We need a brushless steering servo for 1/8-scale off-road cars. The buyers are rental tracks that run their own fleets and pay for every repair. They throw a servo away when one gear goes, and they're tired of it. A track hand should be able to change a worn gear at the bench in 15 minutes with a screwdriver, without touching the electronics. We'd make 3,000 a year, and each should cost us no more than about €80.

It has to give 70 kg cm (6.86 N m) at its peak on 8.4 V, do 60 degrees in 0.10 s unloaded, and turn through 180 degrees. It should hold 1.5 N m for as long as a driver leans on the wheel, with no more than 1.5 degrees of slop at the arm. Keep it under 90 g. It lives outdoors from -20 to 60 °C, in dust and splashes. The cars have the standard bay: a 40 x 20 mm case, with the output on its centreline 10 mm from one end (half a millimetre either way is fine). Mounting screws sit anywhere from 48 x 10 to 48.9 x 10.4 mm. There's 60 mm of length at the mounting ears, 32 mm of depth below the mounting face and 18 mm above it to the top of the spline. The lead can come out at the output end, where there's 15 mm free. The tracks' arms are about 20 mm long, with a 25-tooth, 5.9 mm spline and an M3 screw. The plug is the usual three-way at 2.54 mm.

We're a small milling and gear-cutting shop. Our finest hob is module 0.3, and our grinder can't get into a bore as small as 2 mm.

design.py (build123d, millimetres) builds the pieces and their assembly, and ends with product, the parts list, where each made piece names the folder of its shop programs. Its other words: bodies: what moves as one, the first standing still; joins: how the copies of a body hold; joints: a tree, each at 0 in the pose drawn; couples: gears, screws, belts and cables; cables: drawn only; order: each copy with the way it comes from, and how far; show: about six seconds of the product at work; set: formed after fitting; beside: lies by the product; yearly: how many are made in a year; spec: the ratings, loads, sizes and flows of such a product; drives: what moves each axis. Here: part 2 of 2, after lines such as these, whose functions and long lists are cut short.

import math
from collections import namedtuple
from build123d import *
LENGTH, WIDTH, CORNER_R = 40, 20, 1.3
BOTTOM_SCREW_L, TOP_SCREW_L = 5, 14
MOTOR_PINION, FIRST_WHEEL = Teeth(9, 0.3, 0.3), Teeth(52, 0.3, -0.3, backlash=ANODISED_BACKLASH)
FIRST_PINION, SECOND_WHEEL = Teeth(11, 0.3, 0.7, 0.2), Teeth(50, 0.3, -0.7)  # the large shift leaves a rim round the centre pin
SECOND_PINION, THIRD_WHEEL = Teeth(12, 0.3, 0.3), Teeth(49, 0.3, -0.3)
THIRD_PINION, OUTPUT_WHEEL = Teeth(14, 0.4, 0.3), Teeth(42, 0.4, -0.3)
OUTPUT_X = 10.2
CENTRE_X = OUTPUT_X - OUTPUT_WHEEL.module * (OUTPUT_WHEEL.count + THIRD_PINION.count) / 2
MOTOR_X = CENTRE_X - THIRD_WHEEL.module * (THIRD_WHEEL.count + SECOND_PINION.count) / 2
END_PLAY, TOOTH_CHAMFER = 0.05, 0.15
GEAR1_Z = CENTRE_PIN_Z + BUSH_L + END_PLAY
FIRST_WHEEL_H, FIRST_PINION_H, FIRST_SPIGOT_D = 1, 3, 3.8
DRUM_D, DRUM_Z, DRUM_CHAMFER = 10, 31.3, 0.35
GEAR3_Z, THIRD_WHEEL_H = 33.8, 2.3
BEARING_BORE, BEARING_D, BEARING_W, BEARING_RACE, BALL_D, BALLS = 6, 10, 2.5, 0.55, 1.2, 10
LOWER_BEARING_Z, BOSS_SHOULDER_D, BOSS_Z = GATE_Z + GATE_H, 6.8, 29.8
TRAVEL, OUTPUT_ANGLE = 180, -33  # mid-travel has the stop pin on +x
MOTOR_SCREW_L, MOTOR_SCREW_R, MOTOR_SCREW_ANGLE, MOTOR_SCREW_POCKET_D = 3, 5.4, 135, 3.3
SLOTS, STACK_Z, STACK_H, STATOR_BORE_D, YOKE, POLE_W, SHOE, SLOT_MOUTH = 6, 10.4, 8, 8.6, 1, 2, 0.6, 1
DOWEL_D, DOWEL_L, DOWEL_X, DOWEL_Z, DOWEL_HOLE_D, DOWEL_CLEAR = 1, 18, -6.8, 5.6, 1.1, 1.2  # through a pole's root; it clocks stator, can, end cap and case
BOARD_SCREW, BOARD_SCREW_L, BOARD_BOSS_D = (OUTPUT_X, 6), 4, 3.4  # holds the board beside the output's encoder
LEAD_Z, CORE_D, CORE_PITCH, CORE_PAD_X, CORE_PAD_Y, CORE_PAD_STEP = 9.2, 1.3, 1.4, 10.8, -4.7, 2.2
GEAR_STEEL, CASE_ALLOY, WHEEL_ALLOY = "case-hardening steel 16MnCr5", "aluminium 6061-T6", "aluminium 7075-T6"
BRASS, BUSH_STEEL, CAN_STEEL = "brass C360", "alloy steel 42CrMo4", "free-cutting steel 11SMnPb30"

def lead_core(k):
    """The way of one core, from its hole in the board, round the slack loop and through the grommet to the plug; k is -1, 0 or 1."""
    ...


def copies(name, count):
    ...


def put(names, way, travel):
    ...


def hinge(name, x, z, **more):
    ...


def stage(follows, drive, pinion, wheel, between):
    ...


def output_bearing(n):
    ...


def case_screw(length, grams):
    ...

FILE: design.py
def motor_bearing(n):
    return [f"Motor bearing {part}-{n}" for part in ("inner ring", "outer ring")]


ABOVE, BELOW = [0, 0, 1], [0, 0, -1]
STALL_TORQUE = 6.86  # N m at 8.4 V
MOTOR = "frameless brushless motor 15.5 x 8, 4 poles, 8.4 V 0.3 ohm, 32200 rpm, 0.0085 N m, 0.034 N m peak, N42SH magnet, class H winding"
MR106, MR52 = "ball bearing MR106, 6 x 10 x 2.5, open", "ball bearing MR52, 2 x 5 x 2"
HARD_PIN = {"material": "hardened steel, 60 HRC", "finish": "ground steel"}

product = {
    "name": "Brushless RC servo, standard size, 70 kg cm, top cover off",
    "yearly": 3000,
    "pieces": {
        "Middle case": {"folder": "middle_case", "material": CASE_ALLOY, "finish": "black anodised", "inside": "aluminium"},
        "Bottom cover": {"folder": "bottom_cover", "material": CASE_ALLOY, "finish": "black anodised"},
        "Top cover": {"folder": "top_cover", "material": CASE_ALLOY, "finish": "black anodised"},
        "Output gear": {"folder": "output_gear", "material": GEAR_STEEL, "finish": "steel"},
        "Third wheel": {"folder": "third_wheel", "material": GEAR_STEEL, "finish": "steel"},
        "Third pinion": {"folder": "third_pinion", "material": GEAR_STEEL, "finish": "steel", "set": True},
        "Second wheel": {"folder": "second_wheel", "material": GEAR_STEEL, "finish": "steel"},
        "Second pinion": {"folder": "second_pinion", "material": GEAR_STEEL, "finish": "steel"},
        "First wheel": {"folder": "first_wheel", "material": WHEEL_ALLOY, "finish": "dark grey anodised"},
        "First pinion": {"folder": "first_pinion", "material": GEAR_STEEL, "finish": "blackened steel"},
        "Rotor pinion shaft": {"folder": "rotor_shaft", "material": GEAR_STEEL, "finish": "steel"},
        "Motor can": {"folder": "motor_can", "material": CAN_STEEL, "finish": "nickel"},
        "Motor end cap": {"folder": "motor_end_cap", "material": CASE_ALLOY, "finish": "aluminium"},
        "Centre bush": {"folder": "centre_bush", "material": BUSH_STEEL, "finish": "steel"},
        "Pin bush": {"folder": "pin_bush", "material": BUSH_STEEL, "finish": "steel"},
        "Sensor shaft": {"folder": "sensor_shaft", "material": BRASS, "finish": "brass"},
        "Control board": {"folder": "control_board", "material": "FR4", "finish": "green"},
        "Thermal pad": {"folder": "thermal_pad", "material": "silicone", "finish": "light blue rubber"},  # a soft, heat-conducting gap filler
        "Motor stator": {"bought": MOTOR, "material": "laminated silicon steel", "finish": "steel", "grams": 5.2},
        "Motor winding": {"bought": MOTOR, "material": "copper", "finish": "copper", "grams": 3},
        "Terminal sleeve": {"bought": MOTOR, "material": "PTFE", "finish": "white plastic", "grams": 0.01},
        "Motor rotor": {"bought": MOTOR, "material": "steel sleeve with neodymium magnet", "finish": "nickel", "grams": 3},
        "Motor bearing inner ring": {"bought": MR52, "material": "bearing steel", "finish": "ground steel", "grams": 0.04},
        "Motor bearing outer ring": {"bought": MR52, "material": "bearing steel", "finish": "ground steel", "grams": 0.12},
        "Output bearing inner ring": {"bought": MR106, "material": "bearing steel", "finish": "ground steel", "grams": 0.2},
        "Output bearing outer ring": {"bought": MR106, "material": "bearing steel", "finish": "ground steel", "grams": 0.3},
        "Output bearing balls": {"bought": MR106, "material": "steel balls in a steel cage", "finish": "steel", "grams": 0.1},
        "Centre pin": {"bought": "hardened dowel pin 2 m6 x 14, steel, ISO 8734", "grams": 0.34, **HARD_PIN},
        "Short pin": {"bought": "hardened needle roller 1.5 x 9.8, DIN 5402", "grams": 0.14, **HARD_PIN},
        "Stop pin": {"bought": "hardened dowel pin 2 m6 x 6, steel, ISO 8734", "grams": 0.15, **HARD_PIN},
        "Motor dowel": {"bought": f"ISO2338 {DOWEL_D}x{DOWEL_L}"},
        "Rotor encoder magnet": {"bought": "ring magnet 4 x 2 x 2, magnetised across, neodymium", "material": "neodymium magnet", "finish": "nickel", "grams": 0.14},
        "Output encoder magnet": {"bought": "disc magnet 3 x 2, magnetised across, neodymium", "material": "neodymium magnet", "finish": "nickel", "grams": 0.11},
        "Shaft ring": {"bought": "ORING 6x0.8", "material": "rubber NBR", "finish": "black rubber"},
        "Joint ring": {"bought": "O-ring 32 x 0.6, NBR 70", "material": "rubber NBR", "finish": "black rubber", "grams": 0.04},
        "Lead grommet": {"bought": "strain relief grommet, moulded on a three-core servo lead, 5.8 x 3 slot, 2 mm wall", "material": "TPE", "finish": "black rubber", "grams": 0.1},
        "Supply plug": {"bought": "JR servo plug, DC power and signal connector, 3 sockets at 2.54 mm, keyed", "material": "PA6", "finish": "black plastic", "grams": 0.5},
        "Bottom screw, thread lock": case_screw(BOTTOM_SCREW_L, 0.17),
        "Top screw, thread lock": case_screw(TOP_SCREW_L, 0.35),
        "Motor screw, thread lock": {"bought": f"ISO4762 M1.6x{MOTOR_SCREW_L}", "finish": "blackened steel"},
        "Board screw, thread lock": {"bought": f"ISO4762 M1.6x{BOARD_SCREW_L}", "finish": "blackened steel"},
    },
    "bodies": {
        "frame": ["Middle case-1"],
        "output": ["Output gear-1", "Stop pin-1", "Output bearing outer ring-1", "Output bearing balls-1", *output_bearing(2), "Shaft ring-1", "Sensor shaft-1", "Output encoder magnet-1"],
        "gear 3": ["Third wheel-1", "Third pinion-1"],
        "gear 2": ["Second wheel-1", "Second pinion-1"],
        "gear 1": ["First wheel-1", "First pinion-1"],
        "rotor": ["Motor rotor-1", "Rotor pinion shaft-1", "Rotor encoder magnet-1", *copies("Motor bearing inner ring", 2)],
    },
    "joins": [
        ["Centre bush-1", "Middle case-1", "press"], ["Centre bush-2", "Top cover-1", "press"], ["Pin bush-1", "Top cover-1", "press"],
        ["Centre pin-1", "Middle case-1", "rests"], ["Short pin-1", "Middle case-1", "rests"],  # both stand in sliding fits, and the top cover shuts them in
        ["First pinion-1", "First wheel-1", "press"], ["Second pinion-1", "Second wheel-1", "press"],
        ["Third pinion-1", "Third wheel-1", "stake"],  # pressed first
        ["Stop pin-1", "Output gear-1", "press"], ["Sensor shaft-1", "Output gear-1", "press"], ["Output encoder magnet-1", "Sensor shaft-1", "glue"],
        ["Output bearing outer ring-1", "Output gear-1", "press"],
        ["Output bearing inner ring-2", "Output gear-1", "rests"],  # it slides on by hand, so that no press force passes the lower bearing's balls
        ["Shaft ring-1", "Output bearing inner ring-2", "rests"],  # until the top cover squeezes it on the shaft
        ["Motor dowel-1", "Motor stator-1", "glue"], ["Motor stator-1", "Motor can-1", "glue"], ["Motor end cap-1", "Motor can-1", "press"],
        ["Motor bearing inner ring-1", "Rotor pinion shaft-1", "press"], ["Motor bearing inner ring-2", "Rotor pinion shaft-1", "press"],
        ["Motor rotor-1", "Rotor pinion shaft-1", "glue"], ["Rotor encoder magnet-1", "Rotor pinion shaft-1", "glue"],
        ["Motor winding-1", "Control board-1", "solder"], ["Lead grommet-1", "Middle case-1", "snap"],
        ["Joint ring-2", "Top cover-1", "press"],  # grease keeps it in its rebate until the lip squeezes it
    ],
    "joints": [
        # The controller ends the range; the stop pin meets the top cover's recess a little past it. With that cover off nothing stops it, and gears 2 and 3 lift off with the output
        hinge("output", OUTPUT_X, LOWER_BEARING_Z + BEARING_W / 2, range=[-TRAVEL / 2 - OUTPUT_ANGLE, TRAVEL / 2 - OUTPUT_ANGLE], lifts_off=True),
        hinge("gear 3", CENTRE_X, GEAR3_Z), hinge("gear 2", MOTOR_X, DRUM_Z), hinge("gear 1", CENTRE_X, GEAR1_Z), hinge("rotor", MOTOR_X, STACK_Z),
    ],
    "couples": [
        stage("gear 3", "output", THIRD_PINION, OUTPUT_WHEEL, ["Third pinion-1", "Output gear-1"]),
        stage("gear 2", "gear 3", SECOND_PINION, THIRD_WHEEL, ["Second pinion-1", "Third wheel-1"]),
        stage("gear 1", "gear 2", FIRST_PINION, SECOND_WHEEL, ["First pinion-1", "Second wheel-1"]),
        stage("rotor", "gear 1", MOTOR_PINION, FIRST_WHEEL, ["Rotor pinion shaft-1", "First wheel-1"]),
    ],
    # Teeth and pins run in synthetic MoS2 grease, and the train passes 64 % or more: 0.0085 N m at the rotor gives 1.75 N m, and 0.034 gives 7.
    # The lasting torque is an estimate, a quarter of stall. Stall is for moments only: it takes the centre pin to three quarters of its yield,
    # and the flanks of the last two meshes and the output bearings past their static rating.
    "drives": [{"joint": "output", "by": ["Motor stator-1", "Motor rotor-1"], "rated": 1.7, "peak": STALL_TORQUE, "speed": 600, "brake": False}],
    # Rails: 8.4 V, 7.5 A at stall, from the receiver through the plug and the red and black cores (0.5 mm2) to J1;
    #        3.3 V, 40 mA, from regulator U2 on the board, for the controller, both encoders and the current amplifier.
    # Motor: three half bridges Q1 to Q6 (15 A and more each) with gate drivers U6 to U8; their outputs take the winding's three pins at J2.
    #        At stall they pulse its 0.3 ohm at 55 %, for 13.6 A in the winding and 0.034 N m at the rotor.
    # Encoders, both on the board, each on a serial line of its own: U4 under the rotor's magnet, U5 under the output's.
    #        At the final test the controller pulls the rotor onto one phase and runs the output gently to both stops, and stores both zeros.
    # Command: the white core, to the controller's timer and serial input. Shunt, thermistor and supply divider go to its converter.
    # It has no brake, fan or stop button; pulling the plug cuts the drive. D1 clamps surges and the braking current below the 12 V that the P gates bear.
    # The controller works the winding's heat out from the current and the board's temperature, and cuts a stall back after a second.
    "cables": [{"d": CORE_D, "finish": f"{colour} plastic", "through": lead_core(k)} for k, colour in ((-1, "black"), (0, "red"), (1, "white"))],
    "beside": ["Top cover-1", *copies("Top screw, thread lock", 4)],
    "order": [
        {"put": ["Middle case-1"]},
        put("Centre bush-1", ABOVE, 10),
        {"group": "rotor", "steps": [
            {"put": ["Rotor pinion shaft-1"]}, put(motor_bearing(1), BELOW, 18), put("Motor rotor-1", BELOW, 18),
            put(motor_bearing(2), BELOW, 6), put("Rotor encoder magnet-1", BELOW, 5)]},
        {"group": "stator", "steps": [{"put": ["Motor stator-1", "Motor winding-1", *copies("Terminal sleeve", 3)]}, put("Motor dowel-1", ABOVE, 15)]},
        {"group": "motor", "steps": [{"put": ["Motor can-1"]}, put("@stator", BELOW, 18), put("@rotor", BELOW, 25), put("Motor end cap-1", BELOW, 10)]},
        put("@motor", BELOW, 28),
        put(copies("Motor screw, thread lock", 2), ABOVE, 18),
        # The lead's bare ends go in through the port and hang out of the open case, where they are soldered to the board
        put("Lead grommet-1", [1, 0, 0], 8),
        put("Supply plug-1", ABOVE, 5),
        put("Control board-1", BELOW, 6),
        put("Board screw, thread lock-1", BELOW, 8),
        put("Joint ring-1", BELOW, 5),
        put("Thermal pad-1", BELOW, 5),
        put("Bottom cover-1", BELOW, 8),
        put(copies("Bottom screw, thread lock", 4), BELOW, 10),
        {"group": "gear 1", "steps": [{"put": ["First wheel-1"]}, put("First pinion-1", ABOVE, 5)]},
        {"put": ["@gear 1"], "path": [[0, 0, FIRST_WHEEL_H + 2 * END_PLAY], [0, -WIDTH, 0]]},
        put(["Centre pin-1", "Short pin-1"], ABOVE, 12),
        {"group": "gear 2", "steps": [{"put": ["Second wheel-1"]}, put("Second pinion-1", ABOVE, 5)]},
        put("@gear 2", ABOVE, 14),
        {"group": "sensor", "steps": [{"put": ["Sensor shaft-1"]}, put("Output encoder magnet-1", BELOW, 5)]},
        {"group": "output", "steps": [{"put": ["Output gear-1"]}, put("Stop pin-1", ABOVE, 15), put(output_bearing(1), BELOW, 6), put("@sensor", BELOW, 8)]},
        put("@output", ABOVE, 34),
        {"group": "gear 3", "steps": [{"put": ["Third wheel-1"]}, put("Third pinion-1", BELOW, 5)]},
        put("@gear 3", ABOVE, 18),
        put(output_bearing(2), ABOVE, 10),
        put("Shaft ring-1", ABOVE, 8),
        {"group": "top", "steps": [{"put": ["Top cover-1"]}, put(["Centre bush-2", "Pin bush-1"], BELOW, 16), put("Joint ring-2", BELOW, 5)]},
        put("@top", ABOVE, 20),
        put(copies("Top screw, thread lock", 4), ABOVE, 18),
    ],
    "show": [
        {"move": {"output": TRAVEL / 2 - OUTPUT_ANGLE}, "seconds": 2},
        {"move": {"output": -TRAVEL / 2 - OUTPUT_ANGLE}, "seconds": 2.8},
        {"move": {"output": 0}, "seconds": 1.2},
    ],
    "spec": {
        "grams": 78,  # with top cover and lead
        "volts": 8.4, "celsius": [-20, 60], "use": "vehicle, outdoor", "loads": [{"joint": "output", "newton_metres": STALL_TORQUE}],
    },
}
